We supply pneumatic components to machine builders, who fit them into feeders, sorters and small transfer stations.
They want a rodless air cylinder with its own slide guide, so that a tool can be bolted straight onto it.

1. Volume is 3,000 a year. Factory cost should be 150 dollars or less.
2. Stroke is 110 mm at the load. It may be up to 2 mm over, but never short.
3. It must give at least 130 N at the load after friction, both ways, on 0.6 MPa air. Supply may reach 0.8 MPa.
4. It carries 12 kg, centred, with the cylinder level and no outside guide.
5. At both ends it must stop 12 kg from 0.45 m/s and 1 kg from 1.5 m/s, without outside dampers. The user must be able to tune the stop.
6. It must fit in 300 mm long, 55 mm wide and 60 mm high, without air fittings.
7. Mass is 1.1 kg at most.
8. Customers' tool plates fasten with four M5 screws on 40 x 24 mm.
9. Air connects by Rc 1/8 (ISO 7-1), with fittings 14 mm across flats. Some customers lay the cylinder flat on a plate, others stand it on raised feet. Both must be able to pipe it.
10. Customers' magnetic switches have holders for a dovetail channel 10.8 mm wide at the mouth, 11.8 mm at the floor and 4.5 mm deep.
11. It works at 0 to 60 °C on filtered air, among dust and small chips.
12. Wear in the guide must be taken up with a hexagon key, without dismantling the cylinder.
13. We are a pneumatics shop that machines and assembles. We can't grind long guideways, and assembly is by hand at one bench.

---

**What the load asks of the air**

1. **Bore 20 mm.** I allow 30% for seal and guide friction. 130 N / 0.7 / 0.6 MPa = 310 mm², and a 20 mm bore has 314 mm². A 16 mm bore would give 201 x 0.6 x 0.7 = 84 N.

2. **The stop is the worst load.** With about 0.25 kg of moving parts, 1 kg at 1.5 m/s carries ½ x 1.25 x 1.5² = 1.41 J, and 12 kg at 0.45 m/s carries 1.24 J. I allow the trapped air a peak of 1.9 MPa. The net force is then 314 x (1.9 - 0.6) = 408 N, and the whole path from piston to slider has to bear it.

**Getting the force out of a closed tube**

3. **A slit barrel, not a magnetic coupling.** A magnetic coupling would have to hold 408 N through the tube wall, and above its grip the load runs free. A blade through a slit has no such limit. The blade is 32 x 2.4 mm in a 3 mm slit, so shear is 408 / 77 = 5.3 MPa. The price is a slit to seal.

4. **Two steel bands close the slit.** The inner one is 5 x 0.15 mm and overlaps the slit by 1 mm a side; air presses it onto a flat in the bore. Across the slit it sees 1.9 x 3² / 8 x 6 / 0.15² = 570 MPa, so it is hardened stainless 420, which magnet strips beside the slit can also hold. The outer band, 7 mm wide, keeps chips out. Acetal shoes on the yoke part the bands at a 40 mm radius, which bends them with 200,000 x 0.15 / 80 = 375 MPa. The inner band is back on its seat 9 mm before the piston seals.

5. **A coupler that floats.** A rigid joint would pass the tool's weight into the blade and rub it on the slit. Instead, an acetal coupler on a 6 mm cross pin sits in two forks of the yoke, with about 0.17 mm of play along the stroke and freedom across it. The pin is 23 mm off the bore axis, so a stop tilts the yoke with 408 x 0.023 = 9.4 N m. Wear rings 86 mm apart take this as 109 N each.

**Guiding 12 kg without a ground rail**

6. **Rails in the barrel extrusion.** A bought steel rail would add a long part and its alignment, against the cost aim. Acetal strips in the slider run on the extruded flanks: 118 N / (2 x 69 x 3.4 mm) = 0.25 MPa. Four set screws and a steel wedge bar take up extrusion scatter and later wear. One strip's bed is 0.4 mm deeper, so that it can also back off.

7. **Aluminium barrel.** Its section is about 780 mm². In steel, 231 mm of it would weigh 1.4 kg, over the limit for the whole product.

**Stopping inside the cylinder**

8. **Air cushions with needles.** A rubber buffer alone can't be tuned. Each cap carries a pipe that enters a check ring in the piston for the last 16 mm. On 0.8 MPa supply the mean force is 1.41 J / 0.016 m + 251 N of drive = 339 N, or 1.19 MPa on the 286 mm² round the pipe, under two thirds of the allowed peak. A needle meters the trapped air; a pin stops it from being screwed out. A urethane bumper ends the stroke.

**Piping it on a plate**

9. **Two ports in each cap.** The base port's face is only 3.1 mm above a mounting plate, so it serves on raised feet. A second port lies on the bore axis in the end face. There a fitting 16.2 mm across corners clears the plate by 11.4 mm. A flush plug shuts the unused port.

**How each piece is made at 3,000 a year**

- Barrel and slider (6063-T6) and yoke (7075-T6): extruded and machined. Barrel and slider are then anodised; the yoke stays bare. The constant sections hold rails, switch channels and strip beds. One broach sizes bore and band seat together.
- Caps (A380): die-cast, then machined. Milling them from bar would cut the outline and pockets from solid 3,000 times a side. They are handed, so that both needles face one side; that costs a second die.
- Piston halves, shoes, coupler, wear rings, guide strips, cushion pipes: moulded acetal. One piston mould serves both ends; its seal grooves are turned afterwards, so that no parting line crosses them.
- Covers: moulded PA6-GF30. Bumpers: moulded TPU. Seals and scrapers: moulded NBR.
- Bands: cropped and pierced from strip; the inner band's edges are ground to 0.04 mm so that the seals close over them.
- Cap screws: headed and rolled. Needles: turned brass. Carrier pin: turned and ground C45. Clamp blocks and wedge bar: sawn and milled S235. Clamp plates: stamped S355.
- Bought: magnets, O-rings, pins, balls, port plugs, small screws.

There are no cables. Valves, tubes and switches are the customer's.

**Closing a cylinder whose bands run its full length**

1. Slide the magnet strips into the barrel, and fit seals and wear rings to the piston halves.
2. Lay one shoe and the inner band under the yoke, add magnet and piston halves, and press in the piston pins with the gaps beside the tongues filled by feeler blades.
3. Slide piston and inner band into the greased bore. Add the second shoe, outer band and coupler.
4. Slide on the slider and fit the left cover with its scraper. Push in strips and wedge bar from the right, then fit the right cover.
5. Push in the carrier pin, lock it, and set the guide to 0.05 mm of play.
6. Fill the caps, bring each in clear of the band's end, centre it and screw it on.
7. Hook the inner band at both ends, draw it taut with the tension screws and clamp it. Then clamp the outer band at the left, pull it taut and clamp it at the right.
8. Leak test, proof test, set the needles.

For service, the carrier pin has an M4 thread to draw it out, and the guide strips come out behind one cover.

**Check against the brief**

1. Cost: not costed, so the 150 dollars aren't shown; pieces, dies and bench time must be priced before release. Rails in the barrel, cast caps and shared mouldings serve it.
2. Stroke: not yet shown. 111 mm between bumpers, less about 0.2 mm of coupler play; with an estimated 0.7 mm of scatter either way it stays between 110.1 and 111.5 mm. That is only 0.1 mm from short, so the tolerance chain has to be worked out.
3. Force: 188 x 0.7 = 132 N by calculation; friction to be tested. If it takes more than 31%, the bore must grow.
4. 12 kg level: 0.25 MPa on the strips at rest; the tilt at a stop, which grows with the tool's height, is still to be added. Wear to be tested.
5. Stops: to be tested at both speeds. Tunable by needle.
6. Size: met. 270.6 mm over the screw heads, 50 mm wide, 53 mm high.
7. Mass: met, at an estimated 0.95 kg.
8. Tool plate: met, four M5 threads 9 mm deep on 40 x 24 mm.
9. Piping: met both ways; on a plate, the user moves the plug first.
10. Switches: the channel is met, 10.8 mm wide at the mouth, 11.8 mm at the floor and 4.5 mm deep; the magnet's field at the switch is to be tested.
11. Heat and dust: to be tested.
12. Wear: met, though the screws open on the load face, so a tool plate that covers them must come off.
13. Shop limits: met. The rails are extruded, not ground, and assembly is by hand.

Weak spots, all still open:
- The forks press on the coupler with a mean of 12 MPa, and an estimated 35 MPa at the lower edge. Whether acetal bears that at 60 °C without creeping must be worked out; if not, the forks must be thicker.
- The yoke's notches see an estimated 120 MPa, and a broken yoke would let the load run on unbraked. 6061-T6 has a long-life fatigue strength of only about 97 MPa, so the yoke is of 7075-T6, which has about 160 MPa but costs more and is harder to extrude. It is left bare, since anodising can take that gain away again. Before release it must still pass an endurance test.
- Mounted on a wall, the sloped rails multiply friction, and I would rate it at only 4 kg, which a test must confirm.
- Without air, nothing but friction holds the load. With the stroke upright it would drop, so I would sell the cylinder for level strokes only. You have yet to agree to that, and its data sheet must then say so and why.

design.py (build123d, millimetres) builds the pieces and their assembly, and ends with product, the parts list, where each made piece names the folder of its shop programs. Its other words: bodies: what moves as one, the first standing still; joins: how the copies of a body hold; joints: a tree, each at 0 in the pose drawn; holds_by: the pair that keeps a setting, or hand, or load; stops: copies that meet at the end of a range; order: each copy with the way it comes from, and how far; show: about six seconds of the product at work; stands: false if it is held, hung or bolted down; mounted: what a wall, door or bench holds; bends: pressed aside as the other moves; carries: the load of its use; yearly: how many are made in a year; spec: the ratings, loads, sizes and flows of such a product; drives: what moves each axis; tools: tool points with their payload. Part 1 of 2:

FILE: design.py
"""Slit-type rodless air cylinder with slide guide: 20 mm bore, 110 mm stroke, 0.8 MPa at most.

Pieces are drawn with the bore along X and the slit toward +Z."""
from math import cos, pi, radians, sin, tan

from build123d import *


BORE, STROKE = 20, 110
STROKE_SPARE = 0.5  # at each end: the stroke may be up to 2 over, and never short
WORKING_MPA, MAX_MPA = 0.6, 0.8
CUSHION_MPA = 1.9  # peak of the trapped air in a rated stop
MOULD_R = 0.5  # corners of mouldings
SLIDER_X = -2.7
CORE = {2: 1.6, 2.5: 2.05, 3: 2.5, 4: 3.3, 5: 4.2}  # tap drills
PITCH = {2: 0.4, 2.5: 0.45, 3: 0.5, 4: 0.7, 5: 0.8}

# Barrel
BARREL_L, BARREL_TOP, BASE_Z, EDGE_R = 231, 16, -19.5, 0.4
BASE_W, BASE_T = 40, 3.5
RELIEF_W, RELIEF_FLOOR_W, RELIEF_DEPTH = 21.2, 18.4, 2
SIDE_Y, CLAMP_GROOVE_Y, CLAMP_GROOVE_Z = 18.5, 16.8, (-15.1, -12)
CHANNEL_Y, CHANNEL_Z, DOVETAIL = 14, (-7.7, 3.1), 0.5  # takes the switch holders
RIB_TOP, NECK_Y = 5.1, 14.2
RAIL_Y, RAIL_Z, LOWER_FLANK = 19.5, (12.4, 14.5), 30
UPPER_FLANK = 15
SLIT_W, SEAT_Z, BORE_LEAD, LEAD_ANGLE = 3, 9.7, 0.5, 30  # the seat is a flat in the bore
STRIP_W, STRIP_H, STRIP_Z = 2, (3, 4.2), 12.7  # dovetails of the magnet strips
STRIP_PLAY, STRIP_SUNK = 0.1, 0.4
BOLT_PITCH, BOLT_M, BOLT_THREAD, BOLT_DRILL = 24.5, 4, 11, 14

# Bands: locked at both ends, bowed apart by the yoke wherever it stands
BAND_T, BAND_PLAY, BAND_L, BAND_CORNER = 0.15, 0.1, 256, 1.2
INNER_W, OUTER_W, OUTER_Z = 5, 7, 15.7
BAND_EDGE, BAND_BEVEL = 0.04, 0.5  # the inner band's edges run out into the bore, so that the seals close over them
INNER_Z = SEAT_Z - BAND_T
INNER_BOW = dict(z=INNER_Z, rise=-3.7, flat=14, radius=40, angle=15)
OUTER_BOW = dict(INNER_BOW, z=OUTER_Z, rise=-INNER_BOW["rise"])

# Band locks; X counts outward from the barrel's end
BLOCK_X, BLOCK_L, BLOCK_W, BLOCK_R, BLOCK_STEP = 1.2, 12, 16, 0.5, 1.2  # at the middle of its travel
TAKE_UP, BLOCK_SET = 2, -0.5  # its travel, and where it stands with a new band
PLATE_L, PLATE_T, PLATE_R, PLATE_PITCH, PLATE_SCREW_L = 6, 1.52, 1.2, 9.6, 6
CLAMP_X, CLAMP_PITCH, CLAMP_M, CLAMP_HOLE, CLAMP_SCREW_L = 10.2, 11.2, 2, 2.4, 10
CLAMP_THREAD, CLAMP_DRILL = 5.8, 6.6
ANCHOR_D, ANCHOR_L, ANCHOR_PRESS, ANCHOR_HOLE, ANCHOR_GROOVE, PULL_X = 2, 8, 0.02, 2.1, 2.4, 10
TENSION_M, TENSION_L, TENSION_Z, TENSION_HOLE, TENSION_HEAD, TENSION_SUNK = 2.5, 10, 12.2, 2.9, 5.6, 0.1
TENSION_THREAD, TENSION_DRILL = 5.7, 6.5

# End caps; X counts outward from the barrel's end
CAP_L, CAP_W, CAP_R, CAP_DRAFT, CAP_EDGE = 19.5, 34, 5, 1, 0.3
CROSS_W, BOLT_SEAT_X, BOLT_HOLE = 15, 16, 5.5
# Cored pockets as (y, z, wide, high, mouth x, floor x); they keep clear of the cushion's holes
POCKETS = [(11.7, 0, 6, 11, CAP_L, 2.5), (-11, 0, 7.5, 11, CAP_L, 9.8), (-11, 3.1, 6.2, 3.7, 10, 3), (-2.6, -13, 11.4, 4, -1, 5.3)]
POCKET_R, POCKET_DRAFT, CAST_R = 1.7, 2.5, 0.6
SLOT_W, SLOT_END, SLOT_R = BLOCK_W + 0.4, 15.2, 1.6
SPIGOT_D, SPIGOT_L, SPIGOT_LEAD, SPIGOT_FLAT = 19.9, 5, 0.6, INNER_Z - 0.2
GASKET_BORE, GASKET_CORD, GASKET_ROOT, GASKET_GROOVE, GASKET_X = 16, 2, 16.8, 2.6, -2.5
PORT_X, PORT_D, PORT_PITCH, PORT_CORE, PORT_THREAD, PORT_DRILL = 12, 9.73, 0.907, 8.6, 7.5, 9  # Rc 1/8 (ISO 7-1) without its taper
SPOT_D, SPOT_Z, PORT_MOUTH = 13.5, -16.4, 10.4
AIRWAY_D, AIRWAY_END = 7, 13
RISER_D, RISER_X = 4, 9.9  # it meets the airway behind the end port's thread
PLUG_L, PLUG_LEAD, PLUG_AF, PLUG_SOCKET = 6, 0.6, 5, 3.5
BALL_D, BALL_MOUTH, BALL_X, BALL_Y, BALL_Z = 3.5, 4.2, 4.5, 6.2, -16
BALL_SEAT, BALL_SEAT_L, BALL_CORE, BALL_CORE_L = 3.47, 1.5, 3.3, 2
BYPASS_D, BYPASS_TOP, BLEED_D, BLEED_MOUTH, THROAT_D, THROAT_L = 2.8, 0.8, 1.5, 2.4, 2.5, 22.6
NEEDLE_Z, NEEDLE_BORE, NEEDLE_BORE_L = -3.5, 5, 8.7
NEEDLE_MOUTH = [(0, 5.9), (3.4, 5.5), (4.3, 4.5)]  # cast, as (depth, diameter); its cone leads the O-ring in
NEEDLE_M, NEEDLE_PITCH, NEEDLE_TAP_L, NEEDLE_DRILL_L = 4, 0.5, 14.3, 20.2
NEEDLE_TURNS, STOP_OFFSET, STOP_DRILL = 4, 2.6, 9  # a pin across the mouth keeps the needle captive

# Cushion
NEEDLE_PEG, NEEDLE_HEAD_D, NEEDLE_HEAD_L, NEEDLE_NECK, NEEDLE_THREAD_L = (3, 3), 4.9, 6.2, (3.2, 1.1), 3.8
NEEDLE_STEM, NEEDLE_TIP, NEEDLE_CONE_L, NEEDLE_L = 2.9, 2, 2.7, 19.7
NEEDLE_SLOT, NEEDLE_GROOVE_Z, NEEDLE_GROOVE, NEEDLE_ROOT = (0.8, 1), -4.55, 1.5, 3.4
NEEDLE_RING_BORE, NEEDLE_RING_CORD = 3, 1
PIPE_D, PIPE_BORE, PIPE_MOUTH, PIPE_L, PIPE_NOSE = 6, 3.6, 5, 21.5, 1.5
PIPE_SEAT_D, PIPE_SEAT_L, PIPE_PRESS, PIPE_PILOT = 8, 6, 0.2, 7.8
BARB_D, BARB_Z, BARB_GROOVE_D, BARB_GROOVE = 8.45, -3.3, 8.7, (3, 4.5)
BUMPER_D, BUMPER_T, BUMPER_BORE, BUMPER_NECK, BUMPER_SLOT, BUMPER_ARC = 17, 1.5, 5.4, 5.6, 2, 90
CUSHION_GROOVE_D, CUSHION_GROOVE_X, CUSHION_MOUTH = 11, (48.5, 52), 8.4
CUSHION_SEAL_D, CUSHION_SEAL_L, CUSHION_HEEL_D, CUSHION_WEB, CUSHION_RIM = 10.2, 3, 6.5, 1.7, 0.85
CUSHION_LIP_D, CUSHION_LIP_L, CUSHION_LIP_T = 5.5, 2.7, 0.75
CUSHION_WAYS, CUSHION_NOTCH, CUSHION_RIB, CUSHION_RIB_PLAY = 4, 2.4, 1.4, 0.1

# Cap screw; its shank, and the thread in its head for foot brackets
BOLT_L, BOLT_AF, BOLT_HEAD_H, FLANGE_D, FLANGE_T = 25, 6, 3.8, 8.6, 0.8
SHOULDER_D, SHOULDER_L, SHOULDER_CONE, BOLT_RUN_OUT = 5.2, 8, 1.2, 3
SOCKET_M, SOCKET_THREAD, SOCKET_DRILL = 3, 6, 7.5

# Piston; X counts from its middle
PISTON_NOSE = BARREL_L / 2 - SPIGOT_L - BUMPER_T - STROKE / 2 - STROKE_SPARE
PISTON_D, NOSE_D, HEAD_X = 19, 18.4, 38
SEAL_ROOT, SEAL_X, SEAL_L, SEAL_HEEL, LIP_PRELOAD = 14, (47.5, 51.5), 3.2, (0.1, 0.5), 0.25
WEAR_ROOT, WEAR_X, WEAR_LAND, WEAR_GAP, WEAR_D = 17, (40, 46), 1.2, 6.4, 19.8
HUB_D, HUB_PLAY, CUP_D, CUP_END, WALL = 12, 0.12, 6.6, 32, 2
TONGUE_T, TONGUE_BOTTOM, WEB_T, TONGUE_RIM, RAMP_GAP, VENT = 6, -6.5, 2, 1.5, 0.4, (1.6, 0.6)
DOWEL_D, DOWEL_L, DOWEL_X, DOWEL_PRESS, DOWEL_PLAY, DOWEL_FLOAT = 4, 16, 15, 0.02, 0.1, 0.3
YOKE_D, YOKE_SLOT, YOKE_ROOF, YOKE_TOP, YOKE_CHEEK, SOCKET_L, LEAD = 19, 6.4, 7.2, 9, 7, 8.5, 0.5
BLADE_L, BLADE_T, TROUGH_BOTTOM, TROUGH_TOP, TROUGH_W, TROUGH_GAP = 32, 2.4, 16.5, 28, 13.8, 7.8
FORK_W, FORK_R, FORK_FLOAT = 10, 1.6, 0.5
CHEEK_ROOT_R = 2.4
COUPLER_W, COUPLER_Z, COUPLER_GAP, COUPLER_DRAFT, COUPLER_PLAY = 14.4, (20.1, 28), 4.6, 0.5, 0.1
MAGNET_D, MAGNET_L, MAGNET_PLAY = 8, 12, 0.3
SHOE_L, SHOE_W, SHOE_TOP, SHOE_PLAY = 42, 5.8, 8.6, 0.3

# Slider
SLIDER_L, SLIDER_W, SLIDER_BOTTOM, LOAD_Z, SLIDER_R, SLIDER_TOP_R = 74, 50, 5.5, 33.5, 2, 0.6
TUNNEL_W, TUNNEL_TOP, LIP_Y, RUN_GAP = 15, 28.5, 14.7, 0.5
GUIDE_T, GUIDE_PLAY, GUIDE_Y, GUIDE_TIP_GAP, GUIDE_END_GAP = 1.5, 0.05, 15.8, 0.5, 0.3
GUIDE_NOSE, GUIDE_LEAD = 2, 0.3
GUIDE_RETREAT = 0.4  # room behind the adjusted strip
WEDGE_W, WEDGE_TOP, WEDGE_ROOM, WEDGE_GAP = 5.4, 19.5, 0.6, 0.2
ADJUST_M, ADJUST_L, ADJUST_PITCH = 3, 10, 16
LOAD_M, LOAD_PITCH, LOAD_THREAD, LOAD_DRILL = 5, (40, 24), 9, 12
PIN_D, PIN_Z, PIN_SUNK, PIN_M, PIN_MOUTH = 6, 23, 0.4, 4, 5.2
PIN_L, PIN_PLAY, PIN_THREAD, PIN_DRILL, PIN_HOLE_L = 38, 0.03, 6, 8.5, 38.5
LOCK_M, LOCK_L, LOCK_Y, LOCK_GROOVE, LOCK_ROOT = 3, 6, 11, 3.6, 5
COVER_T, COVER_DRAFT, COVER_STEP, COVER_EDGE_R = 7, 3, 0.6, 0.6
COVER_WALL, COVER_RIM, COVER_PILOT, SCRAPER_WALL = 1.8, 1.8, 2, 1.5
COVER_SCREW_Y, COVER_SCREW_Z, COVER_M, COVER_SCREW_L = 16, 26, 3, 10
COVER_HOLE, COVER_SINK_D, COVER_SEAT, COVER_BOSS, COVER_THREAD, COVER_DRILL = 3.4, 6.2, 4.5, 8.6, 7, 9
SCRAPER_W, SCRAPER_HEAD_W, SCRAPER_Z, SCRAPER_LIP, SCRAPER_PRELOAD = 7, 18, (20, 24), 0.8, 0.4

# Worked out
BLOCK_H = OUTER_Z - SEAT_Z
ANCHOR_X = BLOCK_X + PLATE_L / 2
YOKE_L = 2 * HEAD_X
TONGUE_X = (MAGNET_L + MAGNET_PLAY) / 2
FORK_FLOOR = COUPLER_Z[0] - FORK_FLOAT
SHOE_T = YOKE_ROOF - INNER_Z - INNER_BOW["rise"] - BAND_T
TROUGH_FLOOR = OUTER_Z + OUTER_BOW["rise"] - SHOE_T
GASKET_FLAT = INNER_Z - (BORE - GASKET_ROOT) / 2  # keeps the gasket's squeeze even under the band
GUIDE_BACK = RAIL_Y + GUIDE_TIP_GAP + GUIDE_T
GUIDE_L = SLIDER_L - 2 * GUIDE_END_GAP
WEDGE_Y = -(GUIDE_BACK - WEDGE_GAP - WEDGE_W / 2)
ADJUST_X = [(k - 1.5) * ADJUST_PITCH for k in range(4)]
BOLTS = [(a * BOLT_PITCH / 2, b * BOLT_PITCH / 2) for a in (1, -1) for b in (1, -1)]
NEEDLE_SEAT_Y = NEEDLE_DRILL_L - CAP_W / 2 + (NEEDLE_M - NEEDLE_PITCH - THROAT_D) / 2 / tan(radians(59))
NEEDLE_SHUT_Y = NEEDLE_SEAT_Y + NEEDLE_CONE_L * (THROAT_D - NEEDLE_TIP) / (NEEDLE_STEM - NEEDLE_TIP) - NEEDLE_L
NEEDLE_Y = NEEDLE_SHUT_Y - NEEDLE_PITCH  # set one turn open
STOP_Y = NEEDLE_SHUT_Y + NEEDLE_PEG[1] - NEEDLE_TURNS * NEEDLE_PITCH - (ANCHOR_D**2 / 4 - (STOP_OFFSET - NEEDLE_HEAD_D / 2) ** 2) ** 0.5
PISTON_AREA = pi * BORE**2 / 4
UP = (Align.CENTER, Align.CENTER, Align.MIN)
DOWN = (Align.CENTER, Align.CENTER, Align.MAX)


def facing(origin, normal):
    """The plane of a hole's mouth; the hole runs against the normal."""
    return Plane(origin=origin, z_dir=normal)


def drill(d, depth):
    """A drilled hole with its 118 degree point, at the current locations."""
    Cylinder(d / 2, depth, align=DOWN, mode=Mode.SUBTRACT)
    with Locations((0, 0, -depth)):
        Cone(0, d / 2, d / 2 / tan(radians(59)), align=DOWN, mode=Mode.SUBTRACT)


def countersink(d):
    Cone(0, d / 2, d / 2, align=DOWN, mode=Mode.SUBTRACT)


def tap(m, thread, depth):
    """A coarse tapped hole with a chamfered mouth, at the current locations."""
    drill(CORE[m], depth)
    Cylinder(m / 2, thread, align=DOWN, mode=Mode.SUBTRACT)
    countersink(m + 0.4)


def polygon(points, mode=Mode.ADD):
    """A closed outline in the current sketch, whichever way round it is listed."""
    turn = sum(a[0] * b[1] - b[0] * a[1] for a, b in zip(points, points[1:] + points[:1]))
    Polygon(*(points if turn > 0 else points[::-1]), align=None, mode=mode)


def both_sides(half):
    return half + [(-y, z) for y, z in reversed(half)]


def upper_flank(y, gap=0):
    """The point at y that lies gap off the rail's upper flank."""
    return y, RAIL_Z[1] + (RAIL_Y - y) * tan(radians(UPPER_FLANK)) + gap / cos(radians(UPPER_FLANK))


def lower_flank(y, gap=0):
    return y, RAIL_Z[0] - (RAIL_Y - y) * tan(radians(LOWER_FLANK)) - gap / cos(radians(LOWER_FLANK))


def flank_at(z, gap=0):
    """The point at height z that lies gap off the rail's upper flank."""
    return RAIL_Y - (z - upper_flank(RAIL_Y, gap)[1]) / tan(radians(UPPER_FLANK)), z


def bow_slope(rise, radius, angle, **_):
    """Length of the straight between a bow's two arcs."""
    return (abs(rise) - 2 * radius * (1 - cos(radians(angle)))) / sin(radians(angle))


def under_band(bow, lift):
    """Side view of all that lies under a line, lift above the underside of a bowed band."""
    way, turn = (1 if bow["rise"] > 0 else -1), radians(bow["angle"])
    crown, foot = bow["radius"] + way * lift, bow["radius"] - way * lift
    arc = Vector(sin(turn), -way * (1 - cos(turn)))
    a = Vector(bow["flat"], bow["z"] + bow["rise"] + lift)
    b = a + arc * crown
    c = b + Vector(cos(turn), -way * sin(turn)) * bow_slope(**bow)
    d = c + arc * foot
    with BuildSketch() as side:
        with BuildLine():
            Line((0, a.Y), a)
            RadiusArc(a, b, way * crown)
            Line(b, c)
            RadiusArc(c, d, -way * foot)
            Polyline(d, (BAND_L, d.Y), (BAND_L, -BORE), (0, -BORE))
            mirror(about=Plane.YZ)
        make_face()
    return side.sketch


def strip_outline(play=0, sunk=0):
    mouth, back = SLIT_W / 2 + sunk, SLIT_W / 2 + STRIP_W
    narrow, wide = (STRIP_H[0] + (STRIP_H[1] - STRIP_H[0]) * sunk / STRIP_W) / 2 - play, STRIP_H[1] / 2 - play
    return [(mouth, STRIP_Z - narrow), (back, STRIP_Z - wide), (back, STRIP_Z + wide), (mouth, STRIP_Z + narrow)]


def bore_section(stock=0):
    """The bore with the inner band's flat seat."""
    with BuildSketch() as section:
        Circle(BORE / 2 - stock)
        with Locations((0, SEAT_Z - stock)):
            Rectangle(BORE, BORE, align=(Align.CENTER, Align.MIN), mode=Mode.SUBTRACT)
            Rectangle(INNER_W + BAND_PLAY - 2 * stock, BORE / 2, align=(Align.CENTER, Align.MAX))
    return section.sketch


def barrel_section(stock=0):
    half = [
        (RELIEF_FLOOR_W / 2, BASE_Z + RELIEF_DEPTH), (RELIEF_W / 2, BASE_Z), (BASE_W / 2, BASE_Z),
        (BASE_W / 2, BASE_Z + BASE_T), (SIDE_Y, BASE_Z + BASE_T), (SIDE_Y, CLAMP_GROOVE_Z[0]),
        (CLAMP_GROOVE_Y, CLAMP_GROOVE_Z[0]), (CLAMP_GROOVE_Y, CLAMP_GROOVE_Z[1]), (SIDE_Y, CLAMP_GROOVE_Z[1]),
        (SIDE_Y, CHANNEL_Z[0]), (CHANNEL_Y, CHANNEL_Z[0] - DOVETAIL), (CHANNEL_Y, CHANNEL_Z[1] + DOVETAIL),
        (RAIL_Y, CHANNEL_Z[1]), (RAIL_Y, RIB_TOP), (NECK_Y, RIB_TOP), lower_flank(NECK_Y),
        lower_flank(RAIL_Y), upper_flank(RAIL_Y), flank_at(BARREL_TOP),
    ]
    with BuildSketch() as section:
        polygon(both_sides(half))
        fillet(section.vertices(), EDGE_R)
        add(bore_section(stock), mode=Mode.SUBTRACT)
        on_end = dict(align=(Align.CENTER, Align.MIN), mode=Mode.SUBTRACT)
        Rectangle(SLIT_W, BARREL_TOP, **on_end)
        with Locations((0, OUTER_Z)):
            Rectangle(OUTER_W + 4 * BAND_PLAY, 1, **on_end)  # the outer band's seat
        polygon(both_sides(strip_outline()), Mode.SUBTRACT)
    return section.sketch


def make_barrel():
    with BuildPart() as barrel:
        extrude(Plane.YZ * barrel_section(), BARREL_L / 2, dir=(1, 0, 0), both=True)
        for end in (1, -1):
            with Locations(facing((end * BARREL_L / 2, 0, 0), (end, 0, 0))):
                mouth = BORE / 2 + BORE_LEAD
                Cone(0, mouth, mouth / tan(radians(LEAD_ANGLE)), align=DOWN, mode=Mode.SUBTRACT)
                with Locations(*BOLTS):
                    tap(BOLT_M, BOLT_THREAD, BOLT_DRILL)
    return barrel.part


def cap_pockets():
    pockets = []
    for y, z, wide, high, mouth, floor in POCKETS:
        with BuildPart() as pocket:
            with BuildSketch(Plane.YZ.offset(mouth)):
                with Locations((y, z)):
                    RectangleRounded(wide, high, POCKET_R)
            extrude(amount=floor - mouth, taper=POCKET_DRAFT)
            fillet(pocket.edges().filter_by_position(Axis.X, floor - 0.1, floor + 0.1), CAST_R)
        pockets.append(pocket.part)
    return pockets


def cap_body():
    """The right end cap's block, as it leaves the die."""
    with BuildPart() as body:
        with BuildSketch(Plane.YZ):
            RectangleRounded(CAP_W, CAP_W, CAP_R)
        extrude(amount=CAP_L, taper=CAP_DRAFT)
        with BuildPart(mode=Mode.SUBTRACT) as corners:  # sunk for the screws
            with BuildSketch(Plane.YZ.offset(BOLT_SEAT_X)):
                with GridLocations(CROSS_W + CAP_W / 2, CROSS_W + CAP_W / 2, 2, 2):
                    RectangleRounded(CAP_W / 2, CAP_W / 2, (BOLT_PITCH - CROSS_W) / 2)
            extrude(amount=CAP_L - BOLT_SEAT_X, taper=-2 * CAP_DRAFT)
            fillet(corners.edges().group_by(Axis.X)[0], CAST_R)
    return body.part


def spigot_side(top, bottom):
    return [(0, bottom), (0, top), (SPIGOT_LEAD - SPIGOT_L, top), (-SPIGOT_L, top - SPIGOT_LEAD), (-SPIGOT_L, bottom)]


def spigot():
    """Its flat passes clear under the inner band; the gasket's groove follows it."""
    with BuildPart() as plug:
        with BuildSketch(Plane.XY):
            polygon(spigot_side(SPIGOT_D / 2, 0))
        revolve(axis=Axis.X)
        with BuildSketch(Plane.XZ):
            polygon(spigot_side(SPIGOT_FLAT, -BORE))
        extrude(amount=BORE, both=True, mode=Mode.INTERSECT)
        with BuildSketch(Plane.YZ.offset(GASKET_X)):
            Circle(BORE)
            Circle(GASKET_ROOT / 2, mode=Mode.SUBTRACT)
            with Locations((0, GASKET_FLAT)):
                Rectangle(SPIGOT_D, GASKET_CORD, align=(Align.CENTER, Align.MIN))
        extrude(amount=GASKET_GROOVE / 2, both=True, mode=Mode.SUBTRACT)
    return plug.part


def make_right_cap():
    with BuildPart() as cap:
        add(cap_body())
        chamfer(cap.edges().group_by(Axis.X)[0], CAP_EDGE)
        add(cap_pockets(), mode=Mode.SUBTRACT)
        add(spigot())
        with BuildSketch(Plane.XY.offset(INNER_Z)):  # pocket for the band lock
            with Locations((SLOT_END, 0)):
                RectangleRounded(2 * CAP_L, SLOT_W, SLOT_R, align=(Align.MAX, Align.CENTER))
        extrude(amount=CAP_W, mode=Mode.SUBTRACT)
        with BuildSketch(Plane.XY.offset(INNER_Z)):  # the band pin's tip travels in this groove
            with Locations((ANCHOR_X, 0)):
                SlotCenterToCenter(TAKE_UP, ANCHOR_GROOVE)
        extrude(amount=BLOCK_H - ANCHOR_L - 0.2, mode=Mode.SUBTRACT)
        with Locations(*[(CLAMP_X, s * CLAMP_PITCH / 2, INNER_Z) for s in (1, -1)]):
            tap(CLAMP_M, CLAMP_THREAD, CLAMP_DRILL)
        with Locations(facing((CAP_L, 0, TENSION_Z), (1, 0, 0))):
            countersink(TENSION_HEAD + 2 * TENSION_SUNK)
            Cylinder(TENSION_HOLE / 2, CAP_L - SLOT_END, align=DOWN, mode=Mode.SUBTRACT)
        with Locations(*[facing((0, y, z), (1, 0, 0)) for y, z in BOLTS]):
            Hole(BOLT_HOLE / 2)
        with Locations(facing((PORT_X, 0, SPOT_Z), (0, 0, -1))):  # base port
            Cylinder(SPOT_D / 2, 1, align=UP, mode=Mode.SUBTRACT)
            countersink(PORT_MOUTH)
            Cylinder(PORT_D / 2, PORT_THREAD, align=DOWN, mode=Mode.SUBTRACT)
            Cylinder(PORT_CORE / 2, PORT_DRILL, align=DOWN, mode=Mode.SUBTRACT)
        with Locations(facing((RISER_X, 0, SPOT_Z), (0, 0, -1))):
            drill(RISER_D, -SPOT_Z - AIRWAY_D / 4)
        with Locations(facing((CAP_L, 0, 0), (1, 0, 0))):  # end port, Rc 1/8, for a cylinder that lies on its base
            countersink(PORT_MOUTH)
            Cylinder(PORT_D / 2, PORT_THREAD, align=DOWN, mode=Mode.SUBTRACT)
            drill(PORT_CORE, PORT_DRILL)
        with Locations(facing((-SPIGOT_L, 0, 0), (-1, 0, 0))):  # seat of the cushion pipe, and airway
            countersink(PIPE_SEAT_D + 0.6)
            Cylinder(PIPE_SEAT_D / 2, BARB_GROOVE[1], align=DOWN, mode=Mode.SUBTRACT)
            Cylinder(PIPE_PILOT / 2, PIPE_SEAT_L, align=DOWN, mode=Mode.SUBTRACT)
            drill(AIRWAY_D, SPIGOT_L + AIRWAY_END)
            with Locations((0, 0, -BARB_GROOVE[0])):
                Cylinder(BARB_GROOVE_D / 2, BARB_GROOVE[1] - BARB_GROOVE[0], align=DOWN, mode=Mode.SUBTRACT)
        # The cushion's air leaves by the bleed hole, down the bypass and past the needle into the airway.
        with Locations(facing((-SPIGOT_L, BALL_Y, 0), (-1, 0, 0))):
            countersink(BLEED_MOUTH)
            drill(BLEED_D, SPIGOT_L + BALL_X)
        with Locations(facing((BALL_X, BALL_Y, -CAP_W / 2), (0, 0, -1))):
            countersink(BALL_MOUTH)
            Cylinder(BALL_SEAT / 2, BALL_SEAT_L, align=DOWN, mode=Mode.SUBTRACT)
            drill(BALL_CORE, BALL_CORE_L)
            drill(BYPASS_D, CAP_W / 2 + BYPASS_TOP)
        with Locations(facing((BALL_X, -CAP_W / 2, NEEDLE_Z), (0, -1, 0))):
            for (top, wide), (bottom, narrow) in zip(NEEDLE_MOUTH, NEEDLE_MOUTH[1:]):
                with Locations((0, 0, -top)):
                    Cone(narrow / 2, wide / 2, bottom - top, align=DOWN, mode=Mode.SUBTRACT)
            Cylinder(NEEDLE_BORE / 2, NEEDLE_BORE_L, align=DOWN, mode=Mode.SUBTRACT)
            Cylinder(NEEDLE_BORE / 2 - 0.1, NEEDLE_BORE_L + 0.5, align=DOWN, mode=Mode.SUBTRACT)
            Cylinder(NEEDLE_M / 2, NEEDLE_TAP_L, align=DOWN, mode=Mode.SUBTRACT)
            drill(NEEDLE_M - NEEDLE_PITCH, NEEDLE_DRILL_L)
            drill(THROAT_D, THROAT_L)
        with Locations(facing((0, STOP_Y, NEEDLE_Z - STOP_OFFSET), (-1, 0, 0))):
            countersink(ANCHOR_D + 0.4)
            drill(ANCHOR_D - 0.2, STOP_DRILL)
            Cylinder((ANCHOR_D - ANCHOR_PRESS) / 2, STOP_DRILL - 0.5, align=DOWN, mode=Mode.SUBTRACT)
    return cap.part


def make_left_cap():
    with BuildPart() as cap:
        add(mirror(make_right_cap(), Plane.XZ, mode=Mode.PRIVATE))
    return cap.part


def make_cap_screw():
    corner = BOLT_AF / 2 / cos(radians(30))
    with BuildPart() as screw:
        with BuildSketch(Plane.XY.offset(FLANGE_T)):
            RegularPolygon(corner, 6)
        extrude(amount=BOLT_HEAD_H - FLANGE_T)
        with BuildSketch(Plane.XZ):  # chamfer of the hexagon's corners
            polygon([(BOLT_AF / 2 - 0.1, BOLT_HEAD_H), (corner + 0.1, BOLT_HEAD_H), (corner + 0.1, BOLT_HEAD_H - 0.4)])
        revolve(axis=Axis.Z, mode=Mode.SUBTRACT)
        with BuildSketch(Plane.XZ):
            polygon([
                (0, FLANGE_T), (FLANGE_D / 2 - 0.2, FLANGE_T), (FLANGE_D / 2, FLANGE_T - 0.2), (FLANGE_D / 2, 0),
                (SHOULDER_D / 2, 0), (SHOULDER_D / 2, -SHOULDER_L), (BOLT_M / 2, -SHOULDER_L - SHOULDER_CONE),
                (BOLT_M / 2, 0.5 - BOLT_L), (BOLT_M / 2 - 0.5, -BOLT_L), (0, -BOLT_L),
            ])
        revolve(axis=Axis.Z)
        with Locations((0, 0, BOLT_HEAD_H)):
            tap(SOCKET_M, SOCKET_THREAD, SOCKET_DRILL)
    return screw.part


def needle_outline():
    """Radius and height from the tip to the slotted end, without the grooves and the peg."""
    thread_end = -NEEDLE_HEAD_L - NEEDLE_NECK[1] - NEEDLE_THREAD_L
    return [
        (NEEDLE_TIP / 2, -NEEDLE_L), (NEEDLE_STEM / 2, NEEDLE_CONE_L - NEEDLE_L), (NEEDLE_STEM / 2, thread_end),
        (NEEDLE_M / 2 - 0.4, thread_end), (NEEDLE_M / 2, thread_end + 0.4), (NEEDLE_M / 2, -NEEDLE_HEAD_L),
        (NEEDLE_HEAD_D / 2 - 0.2, -NEEDLE_HEAD_L), (NEEDLE_HEAD_D / 2, 0.2 - NEEDLE_HEAD_L), (NEEDLE_HEAD_D / 2, 0),
    ]


def make_cushion_needle():
    with BuildPart() as needle:
        with BuildSketch(Plane.XZ):
            polygon([(0, -NEEDLE_L), *needle_outline(), (0, 0)])
            from_root = dict(align=(Align.MIN, Align.CENTER), mode=Mode.SUBTRACT)
            with Locations((NEEDLE_ROOT / 2, NEEDLE_GROOVE_Z)):
                Rectangle(NEEDLE_HEAD_D, NEEDLE_GROOVE, **from_root)
            with Locations((NEEDLE_NECK[0] / 2, -NEEDLE_HEAD_L - NEEDLE_NECK[1] / 2)):
                Rectangle(NEEDLE_HEAD_D, NEEDLE_NECK[1], **from_root)
            with Locations((NEEDLE_PEG[0] / 2, -NEEDLE_PEG[1] / 2)):  # the peg passes the stop pin, and the shoulder meets it
                Rectangle(NEEDLE_HEAD_D, NEEDLE_PEG[1], **from_root)
        revolve(axis=Axis.Z)
        Box(2 * NEEDLE_HEAD_D, *NEEDLE_SLOT, align=DOWN, mode=Mode.SUBTRACT)
    return needle.part


def make_cushion_pipe():
    """Its foot seals in the cap, where a barb holds it; the bumper sits in its neck."""
    foot, root, taper = (PIPE_SEAT_D + PIPE_PRESS) / 2, PIPE_D / 2 + 0.1, tan(radians(0.5))
    pilot = PIPE_PILOT / 2 - 0.1
    with BuildPart() as pipe:
        with BuildSketch(Plane.XZ):
            polygon([
                (PIPE_BORE / 2 + PIPE_L * taper, -1), (PIPE_MOUTH / 2, -PIPE_SEAT_L), (pilot - 0.05, -PIPE_SEAT_L),
                (pilot, 0.1 - BARB_GROOVE[1]), (BARB_D / 2, BARB_Z), (foot, BARB_Z + 0.05), (foot, 0),
                (BUMPER_NECK / 2, 0), (BUMPER_NECK / 2, BUMPER_T + 0.1), (root, BUMPER_T + 0.3),
                (root - (PIPE_L - PIPE_NOSE) * taper, PIPE_L - PIPE_NOSE), (root - 0.55, PIPE_L), (PIPE_BORE / 2, PIPE_L),
            ])
        revolve(axis=Axis.Z)
    return pipe.part


def make_bumper():
    with BuildPart() as bumper:
        with BuildSketch() as disc:
            Circle(BUMPER_D / 2)
            Circle(BUMPER_BORE / 2, mode=Mode.SUBTRACT)  # stretched over the cushion pipe
            with BuildLine(mode=Mode.PRIVATE):
                way = CenterArc((0, 0), BALL_Y, 0, BUMPER_ARC)
            with PolarLocations(0, 3):  # the spokes are narrower than the bleed hole's mouth, and can't shut it
                SlotArc(way, BUMPER_SLOT, mode=Mode.SUBTRACT)
        extrude(disc.sketch, BUMPER_T)
    return bumper.part


def make_piston_seal():
    """A U-cup; its heel, on z = 0, stands clear of root and bore. Its lips are drawn as moulded, beyond the faces that they press."""
    a, b = SEAL_ROOT / 2, BORE / 2
    lip, middle = 0.3 * (b - a), (a + b) / 2
    with BuildPart() as seal:
        with BuildSketch(Plane.XZ) as section:
            polygon([
                (a + SEAL_HEEL[0], 0), (b - SEAL_HEEL[1], 0), (b + LIP_PRELOAD, SEAL_L - 0.4), (b + LIP_PRELOAD - 0.2, SEAL_L),
                (b + LIP_PRELOAD - lip, SEAL_L), (middle + 0.3, SEAL_L / 2), (middle - 0.3, SEAL_L / 2),
                (a - LIP_PRELOAD + lip, SEAL_L), (a - LIP_PRELOAD + 0.2, SEAL_L), (a - LIP_PRELOAD, SEAL_L - 0.4),
            ])
            fillet(section.vertices().group_by(Axis.Y)[1], 0.25)
        revolve(axis=Axis.Z)
    return seal.part


def make_cushion_seal():
    """A floating check ring. The cushion's air seats its flat heel on the groove's back wall, and its lip on the pipe.
    At the restart the supply lifts it off that wall, and passes between its ribs and through the notches of its rim."""
    heel, rim, lip = CUSHION_HEEL_D / 2, CUSHION_SEAL_D / 2, CUSHION_LIP_D / 2
    with BuildPart() as seal:
        with BuildSketch(Plane.XZ):
            polygon([
                (heel, 0), (rim, 0), (rim, CUSHION_SEAL_L), (rim - CUSHION_RIM, CUSHION_SEAL_L), (rim - CUSHION_RIM, CUSHION_WEB),
                (lip + CUSHION_LIP_T + 0.25, CUSHION_WEB), (lip + CUSHION_LIP_T, CUSHION_LIP_L), (lip + 0.2, CUSHION_LIP_L),
                (lip, CUSHION_LIP_L - 0.3), (heel, CUSHION_WEB / 3),
            ])
        revolve(axis=Axis.Z)
        with BuildSketch():  # the ribs centre it for the pipe's nose
            with PolarLocations(rim, CUSHION_WAYS):
                Rectangle(CUSHION_RIM, CUSHION_RIB)
            Circle(CUSHION_GROOVE_D / 2 - CUSHION_RIB_PLAY, mode=Mode.INTERSECT)
        extrude(amount=CUSHION_SEAL_L)
        with BuildSketch(Plane.XY.offset(CUSHION_WEB)):
            with PolarLocations(rim, CUSHION_WAYS, 180 / CUSHION_WAYS):
                Rectangle(2 * CUSHION_RIM + 0.4, CUSHION_NOTCH)
        extrude(amount=CUSHION_SEAL_L, mode=Mode.SUBTRACT)
    return seal.part


def band_way():
    """The room that the piston leaves for the inner band."""
    with BuildPart() as way:
        with BuildSketch(Plane.XZ):
            Rectangle(3 * PISTON_NOSE, 1.5 * BORE)
            add(under_band(INNER_BOW, -RAMP_GAP), mode=Mode.SUBTRACT)
        extrude(amount=BORE, both=True)
    return way.part


def tongue_side(inset=0):
    """Side view of a piston half's tongue, whose top is the band's ramp."""
    with BuildSketch() as side:
        add(under_band(INNER_BOW, -RAMP_GAP - inset))
        with Locations((TONGUE_X + inset, TONGUE_BOTTOM + inset)):
            Rectangle(HEAD_X + WALL / 2 - TONGUE_X - inset, BORE, align=(Align.MIN, Align.MIN), mode=Mode.INTERSECT)
    return side.sketch


def piston_body():
    """Tongue, hub and head of a piston half, which is parted at y = 0. The hub is centred in the yoke's socket, and the head's shoulder pushes on the yoke's end."""
    r, hub, lean = PISTON_D / 2, (HUB_D - HUB_PLAY) / 2, 0.2
    with BuildPart() as piston:
        extrude(Plane.XZ * tongue_side(), TONGUE_T / 2, both=True)
        with BuildSketch(mode=Mode.PRIVATE) as hollows:  # it is cored from both sides, round the pin's boss
            add(tongue_side(TONGUE_RIM))
            with Locations((DOWEL_X, 0)):
                boss = DOWEL_D + DOWEL_FLOAT + 2 * TONGUE_RIM
                Circle(boss / 2, mode=Mode.SUBTRACT)
                Rectangle(boss, BORE, align=(Align.CENTER, Align.MIN), mode=Mode.SUBTRACT)
            with Locations((CUP_END - WALL, 0)):
                Rectangle(BORE, BORE, align=(Align.MIN, Align.MAX), mode=Mode.SUBTRACT)
            fillet(hollows.vertices().group_by(Axis.Y)[0], MOULD_R)
        for side in (1, -1):
            extrude(Plane.XZ.offset(side * WEB_T / 2) * hollows.sketch_local, TONGUE_T, dir=(0, -side, 0), mode=Mode.SUBTRACT)
        with BuildSketch(Plane.XZ):  # long enough that the pin takes no thrust
            with Locations((DOWEL_X, 0)):
                SlotCenterToCenter(DOWEL_FLOAT, DOWEL_D + DOWEL_PLAY)
        extrude(amount=TONGUE_T, both=True, mode=Mode.SUBTRACT)
        with Locations((WEAR_X[0] - 0.5, 0, hub - 1)):  # key of the wear ring
            Box(WEAR_X[1] - WEAR_X[0] + 1, WALL, r - hub + 0.8, align=(Align.MIN, Align.CENTER, Align.MIN))
        with BuildSketch(Plane.XY) as head:
            land = WEAR_X[0] + WEAR_LAND, WEAR_X[1] - WEAR_LAND
            polygon([
                (CUP_END - WALL, 0), (CUP_END - WALL, hub - LEAD), (CUP_END - WALL + LEAD, hub), (HEAD_X, hub), (HEAD_X, r),
                (WEAR_X[0] - 0.1, r), (WEAR_X[0], WEAR_ROOT / 2), (land[0], WEAR_ROOT / 2), (land[0] + lean, hub),
                (land[1] - lean, hub), (land[1], WEAR_ROOT / 2), (WEAR_X[1], WEAR_ROOT / 2), (WEAR_X[1] + 0.1, r),
                (SEAL_X[0] - 0.2, r), (SEAL_X[0] - 0.2, 0),
            ])
            fillet([v for v in head.vertices() if abs(v.Y - hub) < 0.01 and v.X > HEAD_X - 0.01], 0.8 * LEAD)
        revolve(axis=Axis.X)
    return piston.part


def make_piston_half():
    with BuildPart() as piston:
        add(piston_body())
        with BuildSketch(Plane.XY):  # nose with the piston seal's groove
            polygon([
                (SEAL_X[0] - 0.2, 0), (SEAL_X[0] - 0.2, PISTON_D / 2), (SEAL_X[0], PISTON_D / 2), (SEAL_X[0], SEAL_ROOT / 2),
                (SEAL_X[1], SEAL_ROOT / 2), (SEAL_X[1], NOSE_D / 2), (PISTON_NOSE - 0.5, NOSE_D / 2),
                (PISTON_NOSE, NOSE_D / 2 - 0.5), (PISTON_NOSE, 0),
            ])
        revolve(axis=Axis.X)
        with BuildSketch(Plane.XY):  # cup, close round the cushion pipe so that it backs the cushion seal; that seal's groove
            mouth = CUSHION_MOUTH / 2
            polygon([
                (CUP_END, 0), (CUP_END, CUP_D / 2), (CUSHION_GROOVE_X[0], CUP_D / 2),
                (CUSHION_GROOVE_X[0], CUSHION_GROOVE_D / 2), (CUSHION_GROOVE_X[1], CUSHION_GROOVE_D / 2),
                (CUSHION_GROOVE_X[1], mouth), (PISTON_NOSE - 0.4, mouth), (PISTON_NOSE, mouth + 0.4), (PISTON_NOSE, 0),
            ])
        revolve(axis=Axis.X, mode=Mode.SUBTRACT)
        add(band_way(), mode=Mode.SUBTRACT)
        with Locations((PISTON_NOSE, 0, 0)):  # lets the air past the bumper at the restart
            Box(2 * VENT[1], BORE, VENT[0], mode=Mode.SUBTRACT)
    return piston.part


def make_wear_ring():
    width = WEAR_X[1] - WEAR_X[0] - 0.3
    with BuildPart() as ring:
        Cylinder(WEAR_D / 2, width)
        Hole(WEAR_ROOT / 2)
        chamfer(ring.edges().filter_by(GeomType.CIRCLE).group_by(SortBy.RADIUS)[-1], 0.3)
        with BuildSketch():  # open under the band, with two fingers that meet the piston's key
            Rectangle(WALL + 0.4, BORE, align=(Align.CENTER, Align.MIN))
            with Locations((0, INNER_Z - 0.35)):
                Rectangle(WEAR_GAP + 2, BORE, align=(Align.CENTER, Align.MIN))
        extrude(amount=width, both=True, mode=Mode.SUBTRACT)
    return ring.part


def yoke_section():
    """Two cheeks astride the piston halves' tongues and the magnet, a blade through the slit, and a trough for the outer band."""
    on_end = (Align.CENTER, Align.MIN)
    with BuildSketch() as section:
        Circle(YOKE_D / 2)
        with Locations((0, YOKE_TOP)):
            Rectangle(YOKE_D, YOKE_D, align=on_end, mode=Mode.SUBTRACT)
        Rectangle(BLADE_T, TROUGH_BOTTOM, align=on_end)
        with Locations((0, TROUGH_BOTTOM)):
            Rectangle(TROUGH_W, TROUGH_TOP - TROUGH_BOTTOM, align=on_end)
        with Locations((0, TROUGH_FLOOR)):
            Rectangle(YOKE_SLOT, TROUGH_TOP, align=on_end, mode=Mode.SUBTRACT)
        with Locations((0, TROUGH_FLOOR + SHOE_T / 2)):
            Rectangle(TROUGH_GAP, TROUGH_TOP, align=on_end, mode=Mode.SUBTRACT)
        with Locations((0, YOKE_ROOF)):
            Rectangle(YOKE_SLOT, YOKE_D, align=(Align.CENTER, Align.MAX), mode=Mode.SUBTRACT)
        Circle((MAGNET_D + MAGNET_PLAY) / 2, mode=Mode.SUBTRACT)
        with Locations((0, -YOKE_CHEEK)):
            Rectangle(YOKE_D, YOKE_D, align=(Align.CENTER, Align.MAX), mode=Mode.SUBTRACT)
        fillet([v for v in section.vertices() if not TROUGH_FLOOR - 0.1 < v.Y < TROUGH_FLOOR + SHOE_T], EDGE_R)
    return section.sketch


def make_yoke():
    """Its cheeks run out to the piston heads, and carry the thrust's tilting moment to the wear rings."""
    with BuildPart() as yoke:
        extrude(Plane.YZ * yoke_section(), YOKE_L / 2, dir=(1, 0, 0), both=True)
        with BuildSketch(Plane.XZ):
            with Locations(*[(end * (BLADE_L + YOKE_L) / 2, YOKE_CHEEK) for end in (1, -1)]):  # the bands pass here
                Rectangle(YOKE_L, TROUGH_TOP, align=(Align.CENTER, Align.MIN))
            with GridLocations(BLADE_L + 2 * CHEEK_ROOT_R, 0, 2, 1):  # the cheeks' roots are rounded below the roof, clear of the shoe's hooks
                with Locations((0, YOKE_CHEEK)):
                    Circle(CHEEK_ROOT_R)
            with Locations((0, FORK_FLOOR)):  # the forks hold the coupler along the stroke, and leave it free across
                RectangleRounded(FORK_W, TROUGH_TOP, FORK_R, align=(Align.CENTER, Align.MIN))
            polygon(both_sides([(FORK_W / 2, TROUGH_TOP - LEAD), (FORK_W / 2 + LEAD, TROUGH_TOP)]))
            with GridLocations(2 * DOWEL_X, 0, 2, 1):
                Circle((DOWEL_D - DOWEL_PRESS) / 2)
        extrude(amount=YOKE_D, both=True, mode=Mode.SUBTRACT)
        with Locations(*[facing((s * DOWEL_X, -YOKE_D / 2, 0), (0, -1, 0)) for s in (1, -1)]):
            countersink(DOWEL_D + 0.6)
        with Locations(*[facing((end * YOKE_L / 2, 0, 0), (end, 0, 0)) for end in (1, -1)]):  # sockets for the piston halves' hubs
            Cylinder(HUB_D / 2, SOCKET_L, align=DOWN, mode=Mode.SUBTRACT)
            Cone(HUB_D / 2, HUB_D / 2 + LEAD, LEAD, align=DOWN, mode=Mode.SUBTRACT)
    return yoke.part


def make_coupler():
    """It swivels on the carrier pin, and bears on the yoke's forks with flat faces. It is open underneath, where the outer band passes."""
    with BuildPart() as coupler:
        with BuildSketch(Plane.XZ) as side:
            with Locations((0, COUPLER_Z[0])):
                Rectangle(FORK_W - COUPLER_PLAY, COUPLER_Z[1] - COUPLER_Z[0], align=(Align.CENTER, Align.MIN))  # it floats in the forks, also when warm
            fillet(side.vertices().group_by(Axis.Y)[0], FORK_R)
            fillet(side.vertices().group_by(Axis.Y)[-1], MOULD_R)
        extrude(amount=COUPLER_W / 2, both=True, taper=COUPLER_DRAFT)
        with Locations(*[facing((0, s * COUPLER_W / 2, PIN_Z), (0, s, 0)) for s in (1, -1)]):
            Cylinder(PIN_D / 2, COUPLER_W / 2, align=DOWN, mode=Mode.SUBTRACT)  # no draft, so that the pin bears over its whole length
            countersink(PIN_D + 2 * LEAD)
        with BuildSketch(Plane.XZ):
            with Locations((0, PIN_Z)):
                Rectangle(COUPLER_GAP, PIN_D * 2, align=(Align.CENTER, Align.MAX))
        extrude(amount=COUPLER_W / 2, both=True, taper=-COUPLER_DRAFT, mode=Mode.SUBTRACT)
    return coupler.part


def make_band_shoe():
    """A ramp hooked over the ends of the yoke's blade. One under its roof presses the inner band down; one in its trough lifts the outer band."""
    with BuildPart() as shoe:
        with BuildSketch(Plane.XZ) as side:
            with Locations((0, SHOE_TOP)):
                Rectangle(SHOE_L, BORE / 2, align=(Align.CENTER, Align.MAX))
            add(under_band(INNER_BOW, BAND_T), mode=Mode.SUBTRACT)
            fillet([v for v in side.vertices() if abs(v.X) > SHOE_L / 2 - 0.1], 0.5)
            with Locations((0, YOKE_ROOF)):
                Rectangle(BLADE_L + SHOE_PLAY, BORE, align=(Align.CENTER, Align.MIN), mode=Mode.SUBTRACT)
        extrude(amount=SHOE_W / 2, both=True)
    return shoe.part


def band(bow, width, hole_x, bevelled=False):
    """A band as it lies in the cylinder, with the origin under the middle of its bow. It is flat when free."""
    with BuildPart() as strip:
        with BuildSketch(Plane.XZ):
            add(under_band(bow, BAND_T))
            add(under_band(bow, 0), mode=Mode.SUBTRACT)
            with Locations((-SLIDER_X, 0)):
                Rectangle(BAND_L, 4 * BORE, mode=Mode.INTERSECT)
        extrude(amount=width / 2, both=True)
        if bevelled:
            for side in strip.faces().filter_by(Plane.XZ):
                lowest = side.edges().sort_by(Axis.Z)[0]
                chamfer(lowest, BAND_T - BAND_EDGE, BAND_BEVEL, reference=side)
        with BuildSketch():  # a hole at each end, and clipped corners that don't catch on the seals
            with Locations(*[(end * (BARREL_L / 2 + hole_x) - SLIDER_X, 0) for end in (1, -1)]):
                Circle(ANCHOR_HOLE / 2)
            with Locations((-SLIDER_X, 0)):
                with GridLocations(BAND_L, width, 2, 2):
                    RegularPolygon(BAND_CORNER, 4)
        extrude(amount=BORE, mode=Mode.SUBTRACT)
    return strip.part


def make_inner_band():
    """Its holes hook on the band pins."""
    return band(INNER_BOW, INNER_W, ANCHOR_X + BLOCK_SET, bevelled=True)


def make_outer_band():
    """Its tails stand free behind the clamp plates, with holes for the hook that draws it taut."""
    return band(OUTER_BOW, OUTER_W, PULL_X)

def make_clamp_block():
    """The inner band's lock. The tension screw draws it outward, the band with it, and the clamp screws then press it on the band."""
    with BuildPart() as block:
        with BuildSketch(Plane.YZ.offset(BLOCK_X)):
            RectangleRounded(BLOCK_W, BLOCK_H, BLOCK_R, align=(Align.CENTER, Align.MIN))
        extrude(amount=BLOCK_L)
        with Locations((BLOCK_X + PLATE_L, 0, BLOCK_H - BLOCK_STEP)):  # step under the outer band's tail
            Box(BLOCK_L, BLOCK_W, BLOCK_H, align=(Align.MIN, Align.CENTER, Align.MIN), mode=Mode.SUBTRACT)
        with BuildSketch():
            with Locations(*[(CLAMP_X, s * CLAMP_PITCH / 2) for s in (1, -1)]):
                SlotCenterToCenter(TAKE_UP, CLAMP_HOLE)
        extrude(amount=BLOCK_H, mode=Mode.SUBTRACT)
        with Locations((ANCHOR_X, 0, BLOCK_H)):
            Hole((ANCHOR_D - ANCHOR_PRESS) / 2)
            countersink(ANCHOR_D + 0.4)
            with GridLocations(0, PLATE_PITCH, 1, 2):
                tap(CLAMP_M, BLOCK_H, BLOCK_H)
        with Locations(facing((BLOCK_X + BLOCK_L, 0, TENSION_Z - SEAT_Z), (1, 0, 0))):
            tap(TENSION_M, TENSION_THREAD, TENSION_DRILL)
    return block.part


def make_clamp_plate():
    """The outer band's lock, with screws of its own."""
    with BuildPart() as plate:
        with BuildSketch():
            RectangleRounded(PLATE_L, BLOCK_W, PLATE_R)
            with GridLocations(0, PLATE_PITCH, 1, 2):
                Circle(CLAMP_HOLE / 2, mode=Mode.SUBTRACT)
        extrude(amount=PLATE_T)
    return plate.part


def slider_section():
    """The strips' beds run on to the lips, so that the adjusted strip is free to move in as it wears.
    Its bed is the deeper one, so that it can also back off from a wide rail."""
    bed = GUIDE_PLAY + GUIDE_T
    roof = upper_flank(LIP_Y, bed)[1]
    with BuildSketch() as section:
        with Locations((0, LOAD_Z)):
            Rectangle(SLIDER_W, LOAD_Z - SLIDER_BOTTOM, align=(Align.CENTER, Align.MAX))
        fillet(section.vertices().group_by(Axis.Y)[0], SLIDER_R)
        fillet(section.vertices().group_by(Axis.Y)[-1], SLIDER_TOP_R)
        polygon(both_sides([
            (LIP_Y, SLIDER_BOTTOM), lower_flank(LIP_Y, bed), lower_flank(GUIDE_BACK, bed), upper_flank(GUIDE_BACK, bed),
            (LIP_Y, roof), (TUNNEL_W / 2, roof), (TUNNEL_W / 2, TUNNEL_TOP),
        ]), Mode.SUBTRACT)
        with Locations((WEDGE_Y, WEDGE_TOP + WEDGE_ROOM)):
            Rectangle(WEDGE_W + 2 * WEDGE_GAP, WEDGE_TOP - RAIL_Z[1] + WEDGE_ROOM, align=(Align.CENTER, Align.MAX), mode=Mode.SUBTRACT)
        back, top = GUIDE_BACK + GUIDE_RETREAT, upper_flank(GUIDE_BACK, bed)[1] + GUIDE_RETREAT
        relief = [lower_flank(GUIDE_BACK, bed), lower_flank(back, bed), (back, top), (GUIDE_BACK, top + 2 * GUIDE_RETREAT)]
        polygon([(-y, z) for y, z in relief], Mode.SUBTRACT)
        fillet([v for v in section.vertices() if abs(v.X + back) < 0.01], EDGE_R)
        fillet([v for v in section.vertices() if abs(v.X) < LIP_Y + 0.1 and v.Y < TUNNEL_TOP + 0.1], EDGE_R)
    return section.sketch


def make_slider():
    with BuildPart() as slider:
        extrude(Plane.YZ * slider_section(), SLIDER_L / 2, dir=(1, 0, 0), both=True)
        with Locations(facing((0, SLIDER_W / 2, PIN_Z), (0, 1, 0))):
            countersink(PIN_D + 0.5)
            Cylinder(PIN_D / 2, PIN_HOLE_L, align=DOWN, mode=Mode.SUBTRACT)
            drill(PIN_D - 0.2, PIN_HOLE_L + 0.5)
        with Locations((0, 0, LOAD_Z)):
            with GridLocations(*LOAD_PITCH, 2, 2):
                tap(LOAD_M, LOAD_THREAD, LOAD_DRILL)
            with Locations(*[(x, WEDGE_Y) for x in ADJUST_X]):
                tap(ADJUST_M, LOAD_Z - WEDGE_TOP, LOAD_Z - WEDGE_TOP)
            with Locations((0, LOCK_Y)):
                tap(LOCK_M, LOAD_Z - PIN_Z, LOAD_Z - PIN_Z)
        with Locations(*[facing((e * SLIDER_L / 2, s * COVER_SCREW_Y, COVER_SCREW_Z), (e, 0, 0)) for e in (1, -1) for s in (1, -1)]):
            tap(COVER_M, COVER_THREAD, COVER_DRILL)
    return slider.part


def guide_section(lead=0):
    gap, bed = GUIDE_PLAY + lead, GUIDE_PLAY + GUIDE_T - lead
    tip, back = RAIL_Y + GUIDE_TIP_GAP, GUIDE_BACK - lead
    with BuildSketch() as section:
        polygon([
            upper_flank(GUIDE_Y, gap), upper_flank(tip, gap), lower_flank(tip, gap), lower_flank(GUIDE_Y, gap),
            lower_flank(GUIDE_Y, bed), lower_flank(back, bed), upper_flank(back, bed), upper_flank(GUIDE_Y, bed),
        ])
        fillet([v for v in section.vertices() if v.X > RAIL_Y], MOULD_R)
    return section.sketch


def make_guide_strip():
    """Its ends taper inside and out, to lead it in between rail and slider."""
    end, full = GUIDE_L / 2, GUIDE_L / 2 - GUIDE_NOSE
    with BuildPart() as strip:
        loft([Plane.YZ.offset(x) * guide_section(lead) for x, lead in ((-end, GUIDE_LEAD), (-full, 0), (full, 0), (end, GUIDE_LEAD))], ruled=True)
    return strip.part


def wedge_outline():
    near, far, bed = -WEDGE_Y - WEDGE_W / 2, -WEDGE_Y + WEDGE_W / 2, GUIDE_PLAY + GUIDE_T
    return [upper_flank(near, bed), upper_flank(far, bed), (far, WEDGE_TOP), (near, WEDGE_TOP)]


def make_wedge_bar():
    """Set screws push it onto one guide strip's upper flank, which draws both strips onto their rails."""
    with BuildPart() as bar:
        with BuildSketch(Plane.YZ):
            polygon(wedge_outline())
        extrude(amount=GUIDE_L / 2, both=True)
        chamfer(bar.faces().sort_by(Axis.Z)[0].edges().sort_by(SortBy.LENGTH)[:2], LEAD)
    return bar.part


def make_carrier_pin():
    with BuildPart() as pin:
        Cylinder((PIN_D - PIN_PLAY) / 2, PIN_L, align=DOWN)
        chamfer(pin.edges().sort_by(Axis.Z)[0], 0.5)
        with BuildSketch(Plane.XZ):  # groove for the lock screw
            with Locations((LOCK_ROOT / 2, LOCK_Y + PIN_SUNK - SLIDER_W / 2)):
                Rectangle(PIN_D, LOCK_GROOVE, align=(Align.MIN, Align.CENTER))
        revolve(axis=Axis.Z, mode=Mode.SUBTRACT)
        tap(PIN_M, PIN_THREAD, PIN_DRILL)  # for drawing it out
        countersink(PIN_MOUTH)
    return pin.part


def cover_outline(inset=0):
    """Its legs reach round the rails as the slider's do, and shut the guide strips in."""
    gap, top = RUN_GAP + inset, LOAD_Z - COVER_STEP
    tip, lip = RAIL_Y + gap, LIP_Y + 2 * inset
    with BuildSketch() as outline:
        with Locations((0, (top + SLIDER_BOTTOM) / 2)):
            Rectangle(SLIDER_W - 2 * inset, top - SLIDER_BOTTOM - 2 * inset)
        fillet(outline.vertices().group_by(Axis.Y)[0], SLIDER_R + 0.5 - inset)
        fillet(outline.vertices().group_by(Axis.Y)[-1], 2 * SLIDER_TOP_R)
        polygon(both_sides([
            (lip, SLIDER_BOTTOM), lower_flank(lip, gap), lower_flank(tip, gap), upper_flank(tip, gap), flank_at(BARREL_TOP + gap, gap),
        ]), Mode.SUBTRACT)
    return outline.sketch


def scraper_outline(play=0):
    bottom = OUTER_Z + BAND_T - SCRAPER_PRELOAD - play
    return both_sides([
        (SCRAPER_W / 2 + play, bottom), (SCRAPER_W / 2 + play, SCRAPER_Z[0] - play),
        (SCRAPER_HEAD_W / 2 + play, SCRAPER_Z[0] - play), (SCRAPER_HEAD_W / 2 + play, SCRAPER_Z[1]),
    ])


def cover_rooms():
    """What is cored out of a cover from the slider's side, and the scraper's pocket."""
    with BuildPart() as rooms:
        with BuildSketch(Plane.YZ):
            add(cover_outline(COVER_RIM))
            with Locations((0, SCRAPER_Z[1] + COVER_RIM)):  # wall round the scraper
                Rectangle(SCRAPER_HEAD_W + 2 * SCRAPER_WALL, BORE, align=(Align.CENTER, Align.MAX), mode=Mode.SUBTRACT)
            with Locations(*[(s * COVER_SCREW_Y, COVER_SCREW_Z) for s in (1, -1)]):  # screw bosses, tied to the top
                Circle(COVER_BOSS / 2, mode=Mode.SUBTRACT)
                Rectangle(COVER_BOSS / 2, COVER_BOSS, align=(Align.CENTER, Align.MIN), mode=Mode.SUBTRACT)
            offset(amount=-MOULD_R - 0.1)
            offset(amount=MOULD_R + 0.1)  # rounds the corners
        extrude(amount=COVER_T - COVER_WALL, taper=1)
        fillet(rooms.edges().group_by(Axis.X)[-1], 0.4)
        with BuildSketch(Plane.YZ):
            polygon(scraper_outline(0.1))
        extrude(amount=COVER_T - COVER_WALL, taper=1)
    return rooms.part


def make_slider_cover():
    with BuildPart() as cover:
        extrude(Plane.YZ * cover_outline(), COVER_T, dir=(1, 0, 0), taper=COVER_DRAFT)
        rim = cover.edges().group_by(Axis.X)[-1]
        fillet([e for e in rim if abs(e.center().Y) > SLIDER_W / 2 - 3 or e.center().Z > TUNNEL_TOP or e.center().Z < SLIDER_BOTTOM + 1], COVER_EDGE_R)
        add(cover_rooms(), mode=Mode.SUBTRACT)
        with BuildSketch(Plane.YZ):  # pilot in the slider's tunnel
            with Locations((0, SCRAPER_Z[1] + COVER_RIM / 2)):
                Rectangle(TUNNEL_W - 0.4, COVER_RIM - 0.2)
        extrude(amount=-COVER_PILOT, taper=5)
        with Locations(*[facing((COVER_SEAT, s * COVER_SCREW_Y, COVER_SCREW_Z), (1, 0, 0)) for s in (1, -1)]):
            Cone(COVER_SINK_D / 2, COVER_SINK_D / 2 + 0.1, COVER_T - COVER_SEAT, align=UP, mode=Mode.SUBTRACT)
            Hole(COVER_HOLE / 2)
    return cover.part


def make_scraper():
    thick = COVER_T - COVER_WALL
    with BuildPart() as scraper:
        with BuildSketch(Plane.YZ):
            polygon(scraper_outline())
        extrude(amount=thick)
        with BuildSketch(Plane.XZ):  # relieved behind the lip, where the band rises
            bottom = scraper_outline()[0][1]
            polygon([(0, bottom), (thick - SCRAPER_LIP, bottom), (0, SCRAPER_Z[0] - 1)])
        extrude(amount=SCRAPER_W, both=True, mode=Mode.SUBTRACT)
    return scraper.part


# Bought parts


def make_magnet_strip():
    """Magnetised through its height. The two lie opposite ways up, so that each band bridges a north and a south pole."""
    with BuildPart() as strip:
        with BuildSketch(Plane.YZ):
            polygon(strip_outline(STRIP_PLAY, STRIP_SUNK))
        extrude(amount=BARREL_L / 2, both=True)
    return strip.part


def make_sensing_magnet():
    """Magnetised along the stroke, either way round: one lobe of 11 mT at a switch in the side channel. It lies unloaded between the tongues."""
    with BuildPart() as magnet:
        Cylinder(MAGNET_D / 2, MAGNET_L, align=UP)
        chamfer(magnet.edges().filter_by(GeomType.CIRCLE), 0.2)
    return magnet.part


def make_dowel(d, length):
    """ISO 2338."""
    with BuildPart() as pin:
        Cylinder(d / 2, length, align=UP)
        chamfer(pin.edges().filter_by(GeomType.CIRCLE), d / 10)
    return pin.part


def make_ball_plug():
    with BuildPart() as ball:
        Sphere(BALL_D / 2)
    return ball.part


def make_port_plug():
    """Coated with thread sealant. It shuts whichever port of a cap is not piped, and tightens on its taper, flush with the face."""
    with BuildPart() as plug:
        Cylinder(PORT_D / 2, PLUG_L, align=DOWN)  # R 1/8 (ISO 7-1) without its taper
        chamfer(plug.edges().sort_by(Axis.Z)[0], PLUG_LEAD)
        hex_socket(0, PLUG_AF, PLUG_SOCKET)
    return plug.part


def make_o_ring(bore, cord):
    with BuildPart() as ring:
        Torus((bore + cord) / 2, cord / 2)
    return ring.part


def hex_socket(top, across, depth):
    with BuildSketch(Plane.XY.offset(top)) as socket:
        RegularPolygon(across / 2, 6, major_radius=False)
    extrude(socket.sketch, -depth, mode=Mode.SUBTRACT)


def make_button_screw(m, length):
    """ISO 7380."""
    head, high, across = 1.9 * m, 0.55 * m, 2
    with BuildPart() as screw:
        with BuildSketch(Plane.XZ):
            with BuildLine():
                Polyline((0.4 * m, high), (0, high), (0, -length), (0.38 * m, -length), (m / 2, 0.12 * m - length), (m / 2, 0), (head / 2, 0), (head / 2, 0.15 * high))
                RadiusArc((head / 2, 0.15 * high), (0.4 * m, high), -0.6 * head)
            make_face()
        revolve(axis=Axis.Z)
        hex_socket(high, across, 0.6 * high)
    return screw.part


def make_socket_screw(m, length):
    """ISO 4762."""
    with BuildPart() as screw:
        Cylinder(1.9 * m / 2, m, align=UP)
        Cylinder(m / 2, length, align=DOWN)
        rims = screw.edges().filter_by(GeomType.CIRCLE).sort_by(Axis.Z)
        chamfer([rims[0], rims[-1]], 0.1 * m)
        hex_socket(m, 1.5, 0.55 * m)
    return screw.part


def make_tension_screw():
    """ISO 10642."""
    r, head = TENSION_M / 2, TENSION_HEAD / 2
    with BuildPart() as screw:
        with BuildSketch(Plane.XZ):
            polygon([(0, 0), (head, 0), (r, r - head), (r, 0.25 - TENSION_L), (r - 0.25, -TENSION_L), (0, -TENSION_L)])
        revolve(axis=Axis.Z)
        hex_socket(0, 1.5, 1.1)
    return screw.part
